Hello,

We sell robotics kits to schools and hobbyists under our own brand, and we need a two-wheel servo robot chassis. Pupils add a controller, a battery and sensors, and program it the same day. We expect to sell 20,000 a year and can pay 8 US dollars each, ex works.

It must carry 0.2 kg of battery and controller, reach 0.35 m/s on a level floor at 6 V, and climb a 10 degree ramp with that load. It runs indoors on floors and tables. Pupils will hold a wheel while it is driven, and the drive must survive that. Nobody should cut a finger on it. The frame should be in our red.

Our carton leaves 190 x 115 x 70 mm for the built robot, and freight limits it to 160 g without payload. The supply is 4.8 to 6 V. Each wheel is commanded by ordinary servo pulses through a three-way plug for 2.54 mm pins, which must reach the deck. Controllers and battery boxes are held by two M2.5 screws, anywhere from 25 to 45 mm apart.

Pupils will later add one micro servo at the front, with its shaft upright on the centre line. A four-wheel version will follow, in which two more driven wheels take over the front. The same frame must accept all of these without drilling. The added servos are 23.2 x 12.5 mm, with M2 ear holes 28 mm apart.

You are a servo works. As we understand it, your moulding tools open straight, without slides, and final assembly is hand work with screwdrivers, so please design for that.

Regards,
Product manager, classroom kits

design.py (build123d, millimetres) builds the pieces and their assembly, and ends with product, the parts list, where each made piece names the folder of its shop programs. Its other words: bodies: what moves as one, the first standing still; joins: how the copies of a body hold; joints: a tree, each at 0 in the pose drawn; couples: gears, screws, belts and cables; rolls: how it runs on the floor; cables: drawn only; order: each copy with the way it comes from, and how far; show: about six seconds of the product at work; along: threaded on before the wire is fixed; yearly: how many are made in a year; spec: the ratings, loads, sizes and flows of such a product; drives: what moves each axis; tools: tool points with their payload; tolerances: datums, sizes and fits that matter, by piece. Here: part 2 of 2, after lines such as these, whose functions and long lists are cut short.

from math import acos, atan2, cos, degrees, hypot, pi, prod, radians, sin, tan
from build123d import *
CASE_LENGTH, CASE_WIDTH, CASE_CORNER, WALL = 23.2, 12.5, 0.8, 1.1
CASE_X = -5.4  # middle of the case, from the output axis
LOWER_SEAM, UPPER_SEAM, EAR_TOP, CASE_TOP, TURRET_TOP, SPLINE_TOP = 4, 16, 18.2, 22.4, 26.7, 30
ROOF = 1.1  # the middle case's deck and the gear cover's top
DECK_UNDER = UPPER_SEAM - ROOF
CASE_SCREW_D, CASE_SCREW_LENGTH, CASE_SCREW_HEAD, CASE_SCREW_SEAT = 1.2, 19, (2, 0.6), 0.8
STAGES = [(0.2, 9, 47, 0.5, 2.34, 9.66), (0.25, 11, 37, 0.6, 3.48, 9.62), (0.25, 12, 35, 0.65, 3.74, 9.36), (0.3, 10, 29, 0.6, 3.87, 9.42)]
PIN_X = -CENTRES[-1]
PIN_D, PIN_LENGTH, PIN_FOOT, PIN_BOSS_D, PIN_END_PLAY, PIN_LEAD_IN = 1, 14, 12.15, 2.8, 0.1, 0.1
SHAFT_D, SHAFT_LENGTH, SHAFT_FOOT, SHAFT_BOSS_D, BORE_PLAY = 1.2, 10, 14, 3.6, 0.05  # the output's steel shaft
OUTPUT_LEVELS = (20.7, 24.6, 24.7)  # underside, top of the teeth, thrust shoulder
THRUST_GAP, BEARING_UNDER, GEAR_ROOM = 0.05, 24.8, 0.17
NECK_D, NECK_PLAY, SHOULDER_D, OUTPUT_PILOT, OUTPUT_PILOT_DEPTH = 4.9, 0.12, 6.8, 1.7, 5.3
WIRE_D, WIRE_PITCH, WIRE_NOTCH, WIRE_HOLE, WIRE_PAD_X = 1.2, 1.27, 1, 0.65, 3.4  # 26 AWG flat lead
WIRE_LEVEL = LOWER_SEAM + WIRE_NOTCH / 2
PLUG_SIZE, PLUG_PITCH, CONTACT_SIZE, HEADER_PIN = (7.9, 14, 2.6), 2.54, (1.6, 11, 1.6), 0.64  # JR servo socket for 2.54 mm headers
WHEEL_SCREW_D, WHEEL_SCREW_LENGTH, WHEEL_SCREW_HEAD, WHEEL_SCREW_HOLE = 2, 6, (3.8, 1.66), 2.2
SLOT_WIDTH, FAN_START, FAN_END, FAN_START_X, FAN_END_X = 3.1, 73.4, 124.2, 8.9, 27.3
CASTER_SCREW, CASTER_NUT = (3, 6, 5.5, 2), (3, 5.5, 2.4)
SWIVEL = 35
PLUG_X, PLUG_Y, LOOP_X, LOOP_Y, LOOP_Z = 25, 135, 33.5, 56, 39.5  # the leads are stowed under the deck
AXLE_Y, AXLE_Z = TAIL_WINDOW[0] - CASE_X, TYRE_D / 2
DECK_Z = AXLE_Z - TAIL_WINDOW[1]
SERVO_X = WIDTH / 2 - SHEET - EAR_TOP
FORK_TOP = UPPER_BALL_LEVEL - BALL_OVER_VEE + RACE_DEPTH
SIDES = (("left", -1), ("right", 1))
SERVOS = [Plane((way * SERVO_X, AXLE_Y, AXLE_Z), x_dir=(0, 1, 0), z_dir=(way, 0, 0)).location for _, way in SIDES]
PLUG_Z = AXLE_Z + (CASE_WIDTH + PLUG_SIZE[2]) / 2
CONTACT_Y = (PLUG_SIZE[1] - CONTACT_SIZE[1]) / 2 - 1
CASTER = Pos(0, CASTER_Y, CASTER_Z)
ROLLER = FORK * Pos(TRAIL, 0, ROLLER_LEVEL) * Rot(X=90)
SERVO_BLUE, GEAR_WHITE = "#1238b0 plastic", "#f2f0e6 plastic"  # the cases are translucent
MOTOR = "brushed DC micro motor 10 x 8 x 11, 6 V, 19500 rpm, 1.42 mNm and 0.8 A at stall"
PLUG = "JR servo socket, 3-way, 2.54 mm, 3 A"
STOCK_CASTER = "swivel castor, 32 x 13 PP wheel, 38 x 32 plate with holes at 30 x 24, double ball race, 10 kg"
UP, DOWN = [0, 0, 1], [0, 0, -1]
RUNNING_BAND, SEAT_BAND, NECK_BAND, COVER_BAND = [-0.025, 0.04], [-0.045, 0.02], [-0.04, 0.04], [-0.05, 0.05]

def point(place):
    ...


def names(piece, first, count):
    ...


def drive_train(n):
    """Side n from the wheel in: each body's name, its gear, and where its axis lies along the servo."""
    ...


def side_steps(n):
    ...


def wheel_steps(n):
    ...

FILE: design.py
def wire(way, k, colour):
    """Core k of a 200 mm flat lead: from its pad, out of the case, forward along the flange and back to the plug."""
    out_x, case_end = SERVO_X + WIRE_LEVEL, AXLE_Y + CASE_X + CASE_LENGTH / 2
    rise = Vector(LOOP_X - out_x, 0, LOOP_Z - AXLE_Z)
    turn_y, plug_back = case_end + 1, PLUG_Y - PLUG_SIZE[1] / 2
    upright, flat, spread = Vector(0, 0, WIRE_PITCH), Vector(WIRE_PITCH, 0, 0), Vector(PLUG_PITCH, 0, 0)
    back, forward = Vector(0, 1, 0), Vector(0, -1, 0)
    route = [((out_x, AXLE_Y + WIRE_PAD_X, AXLE_Z), back, upright),
             ((out_x, turn_y, AXLE_Z), back, upright),
             (Vector(out_x, turn_y + rise.length / 2, AXLE_Z) + rise / 2, rise.normalized(), rise.cross(back).normalized() * WIRE_PITCH),
             ((LOOP_X, turn_y, LOOP_Z), forward, upright),
             ((LOOP_X, LOOP_Y, LOOP_Z), forward, upright),
             (((LOOP_X + PLUG_X) / 2, LOOP_Y - (LOOP_X - PLUG_X) / 2, LOOP_Z), Vector(-1, 0, 0), upright),
             ((PLUG_X, LOOP_Y, LOOP_Z), back, upright),
             ((PLUG_X, (LOOP_Y + plug_back) / 2, LOOP_Z), back, (upright + flat).normalized() * WIRE_PITCH),
             ((PLUG_X, plug_back - 12, PLUG_Z), back, flat),
             ((PLUG_X, plug_back, PLUG_Z), back, spread),
             ((PLUG_X, PLUG_Y + CONTACT_Y - CONTACT_SIZE[1] / 2, PLUG_Z), back, spread)]
    sided = lambda v: [way * v.X, v.Y, v.Z]
    return {"d": WIRE_D, "finish": f"{colour} plastic", "through": [["frame", sided(Vector(at) + across * (way * k)), sided(heading)] for at, heading, across in route]}


product = {
    "name": "Two-wheel servo robot chassis",
    "yearly": 20000,
    "pieces": {
        "Chassis": {"folder": "chassis", "material": "aluminium 5052-H32", "finish": "#c8282c anodised aluminium"},
        "Wheel": {"folder": "wheel", "material": "ABS", "finish": "black plastic"},
        "Tyre": {"folder": "tyre", "material": "silicone", "finish": "black rubber"},
        "Middle case": {"folder": "middle_case", "material": "ABS", "finish": SERVO_BLUE},
        "Gear cover": {"folder": "gear_cover", "material": "ABS", "finish": SERVO_BLUE},
        "Bottom cover": {"folder": "bottom_cover", "material": "ABS", "finish": SERVO_BLUE},
        "First gear": {"folder": "first_gear", "material": "acetal (POM)", "finish": GEAR_WHITE},
        "Second gear": {"folder": "second_gear", "material": "PBT-GF30", "finish": GEAR_WHITE},
        "Third gear": {"folder": "third_gear", "material": "PA6-GF30", "finish": GEAR_WHITE},
        "Output gear": {"folder": "output_gear", "material": "PBT-GF30", "finish": GEAR_WHITE},
        "Driver board": {"folder": "driver_board", "material": "FR4", "finish": "green plastic"},
        "Caster plate": {"bought": STOCK_CASTER, "material": "steel", "finish": "zinc steel", "grams": 15.5},
        "Caster fork": {"bought": STOCK_CASTER, "material": "steel", "finish": "zinc steel", "grams": 12.5},
        "Caster wheel": {"bought": STOCK_CASTER, "material": "PP", "finish": "black plastic", "grams": 5.5},
        "Motor": {"bought": MOTOR, "material": "steel", "finish": "zinc steel", "grams": 2.2},
        "Motor rotor": {"bought": MOTOR, "material": "steel", "finish": "copper", "grams": 1},
        "Pinion": {"bought": "brass motor pinion, module 0.2, 9 teeth, 22.5 degrees, for a 0.8 mm shaft", "material": "brass", "finish": "brass", "grams": 0.03},
        "Trimmer": {"bought": "chip trimmer TC33X, 5 kOhm, 3.6 x 3.8 x 1.2, cross slot", "material": "steel", "finish": "zinc steel", "grams": 0.04},
        "Fuse": {"bought": "resettable chip fuse 1206, 0.2 A hold, 0.42 A trip, 2.6 ohm at most", "material": "FR4", "finish": "green plastic", "grams": 0.01},
        "Plug": {"bought": PLUG, "material": "PA6", "finish": "black plastic", "grams": 0.25},
        "Plug contact": {"bought": PLUG, "material": "brass", "finish": "brass", "grams": 0.05},
        "Case screw": {"bought": "thread-forming pan head screw 1.2 x 19", "material": "steel", "finish": "zinc steel", "grams": 0.16,
                       "threads": [{"male": True, "d": CASE_SCREW_D, "pitch": -0.3, "from": [0, 0, 6 - CASE_SCREW_LENGTH], "to": [0, 0, -CASE_SCREW_LENGTH]}]},
        "Gear pin": {"bought": f"hardened needle roller {PIN_D} x {PIN_LENGTH}, greased", "material": "bearing steel 100Cr6", "finish": "steel", "grams": 0.09},
        "Output shaft": {"bought": f"hardened needle roller {SHAFT_D} x {SHAFT_LENGTH}, greased", "material": "bearing steel 100Cr6", "finish": "steel", "grams": 0.09},
        "Wheel screw": {"bought": f"TAPPING {WHEEL_SCREW_D}x{WHEEL_SCREW_LENGTH}"},
        "Servo screw": {"bought": "ISO7045 M2x8"},
        "Servo nut": {"bought": "ISO4032 M2"},
        "Caster screw": {"bought": "JIS B1111 pan head screw M3 x 6", "material": "steel", "finish": "zinc steel", "grams": 0.55,
                         "threads": [{"male": True, "d": CASTER_SCREW[0], "pitch": 0.5, "from": [0, 0, 0], "to": [0, 0, -CASTER_SCREW[1]]}]},
        "Caster nut": {"bought": "ISO4032 M3"},
    },
    "bodies": {
        "frame": ["Chassis-1"],
        **{body: [gear] for n in (1, 2) for body, gear, _ in drive_train(n)[1:-1]},
        **{f"{side} wheel": [f"Output gear-{n}", f"Output shaft-{n}", f"Wheel-{n}", f"Tyre-{n}", f"Wheel screw-{n}"] for n, (side, _) in enumerate(SIDES, 1)},
        **{f"{side} rotor": [f"Motor rotor-{n}", f"Pinion-{n}"] for n, (side, _) in enumerate(SIDES, 1)},
        "caster fork": ["Caster fork-1"],
        "caster wheel": ["Caster wheel-1"],
    },
    # The bores and seats that set the gears' centres are held closer than the rest.
    "tolerances": {
        **{gear: {"features": [{"at": [0, 0, ROOF], "size": RUNNING_BAND}]} for gear in ("First gear", "Second gear", "Third gear")},
        "Output gear": {"features": [{"at": [NECK_D / 2, 0, BEARING_UNDER + ROOF - OUTPUT_LEVELS[0]], "size": NECK_BAND}]},
        "Middle case": {"features": [{"at": [x, 0, DECK_UNDER], "size": band} for x, band in ((PIN_X, SEAT_BAND), (0, RUNNING_BAND))]},
        "Gear cover": {"features": [{"at": [x, 0, BEARING_UNDER + ROOF], "size": COVER_BAND} for x in (PIN_X, 0)]},
    },
    # Motor and gear pin are only located by their light press: it carries no torque, and the case shuts them in.
    "joins": [
        *[[f"{a}-{n}", f"{b}-{n}", how] for n in (1, 2) for a, b, how in (
            ("Motor", "Middle case", "press"), ("Gear pin", "Middle case", "press"), ("Output gear", "Output shaft", "overmould"), ("Pinion", "Motor rotor", "press"),
            ("Trimmer", "Driver board", "solder"), ("Fuse", "Driver board", "solder"), ("Driver board", "Motor", "solder"), ("Wheel", "Output gear", "press"), ("Tyre", "Wheel", "press"))],
    ],
    "joints": [
        *[{"name": body, "type": "hinge", "on": "frame", "moves": body, "at": point(SERVOS[n - 1] * Pos(x, 0, CASE_TOP)), "axis": [1, 0, 0]}
          for n in (1, 2) for body, _, x in drive_train(n)],
        {"name": "caster swivel", "type": "hinge", "on": "frame", "moves": "caster fork", "at": point(CASTER * Pos(Z=FORK_TOP)), "axis": UP},
        {"name": "caster roll", "type": "hinge", "on": "caster fork", "moves": "caster wheel", "at": point(ROLLER), "axis": list(Plane(ROLLER).z_dir)},
    ],
    "couples": [{"follows": inner[0], "drive": outer[0], "ratio": -wheel / pinion, "between": [inner[1], outer[1]]}
                for n in (1, 2) for outer, inner, (_, pinion, wheel, *_) in zip(drive_train(n), drive_train(n)[1:], STAGES[::-1])],
    # 19500 rpm and 1.42 mN m through 149 : 1, greased, at 70 % efficiency: 130 rpm unloaded, 0.147 N m at stall without the fuse, a quarter of that rated, as the fuse holds 0.2 A
    "drives": [{"joint": f"{side} wheel", "by": [f"Motor-{n}", f"Motor rotor-{n}"], "rated": 0.037, "peak": 0.147, "speed": 780} for n, (side, _) in enumerate(SIDES, 1)],
    "tools": [{"on": "Chassis-1", "at": [0, (FAN_START + FAN_END) / 2, DECK_Z], "payload_kg": 0.2}],
    "rolls": {"along": [0, 1, 0], "wheels": [["left wheel", "Tyre-1"], ["right wheel", "Tyre-2"], ["caster roll", "Caster wheel-1"]]},
    # Supply: 4.8 to 6 V, 2 A, from the buyer's battery and controller, through each servo's own plug; the kit has no switch or stop button.
    # Each lead (brown ground, red supply, orange pulse; 26 AWG) feeds one driver board. Its regulator gives 3.3 V, up to 50 mA, to the
    # controller and the rest point's trimmer; its 1.8 A bridge feeds the motor, 0.8 A at stall, through the fuse. The motor's tags are soldered into the board.
    "cables": [wire(way, k, colour) for _, way in SIDES for k, colour in ((1, "#5a3320"), (0, "#d0281e"), (-1, "#f08a1c"))],
    "order": [
        {"put": ["Chassis-1"]},
        *side_steps(1), *side_steps(2),
        {"group": "caster", "steps": [{"put": ["Caster plate-1", "Caster fork-1", "Caster wheel-1"]}]},
        {"put": ["@caster"], "from": DOWN, "travel": 30},
        {"put": names("Caster screw", 1, 4), "from": UP, "travel": 10},
        *[{"put": names("Caster nut", 2 * n - 1, 2), "path": [[0, 0, -4], [way * 12, 0, 0], [0, 0, -45]]} for n, (_, way) in enumerate(SIDES, 1)],
        *wheel_steps(1), *wheel_steps(2),
    ],
    "show": [
        {"move": {"roll": 40, "caster swivel": SWIVEL}, "seconds": 0.6},
        {"move": {"roll": 200}, "seconds": 1.2},
        {"move": {"roll": 160, "caster swivel": SWIVEL + 180}, "seconds": 0.8},
        {"move": {"roll": -120}, "seconds": 2},
        {"move": {"roll": -80, "caster swivel": SWIVEL + 360}, "seconds": 0.8},
        {"move": {"roll": 0}, "seconds": 0.8},
    ],
    "spec": {"size": [103, 170, 60], "grams": 138, "volts": 6},
}
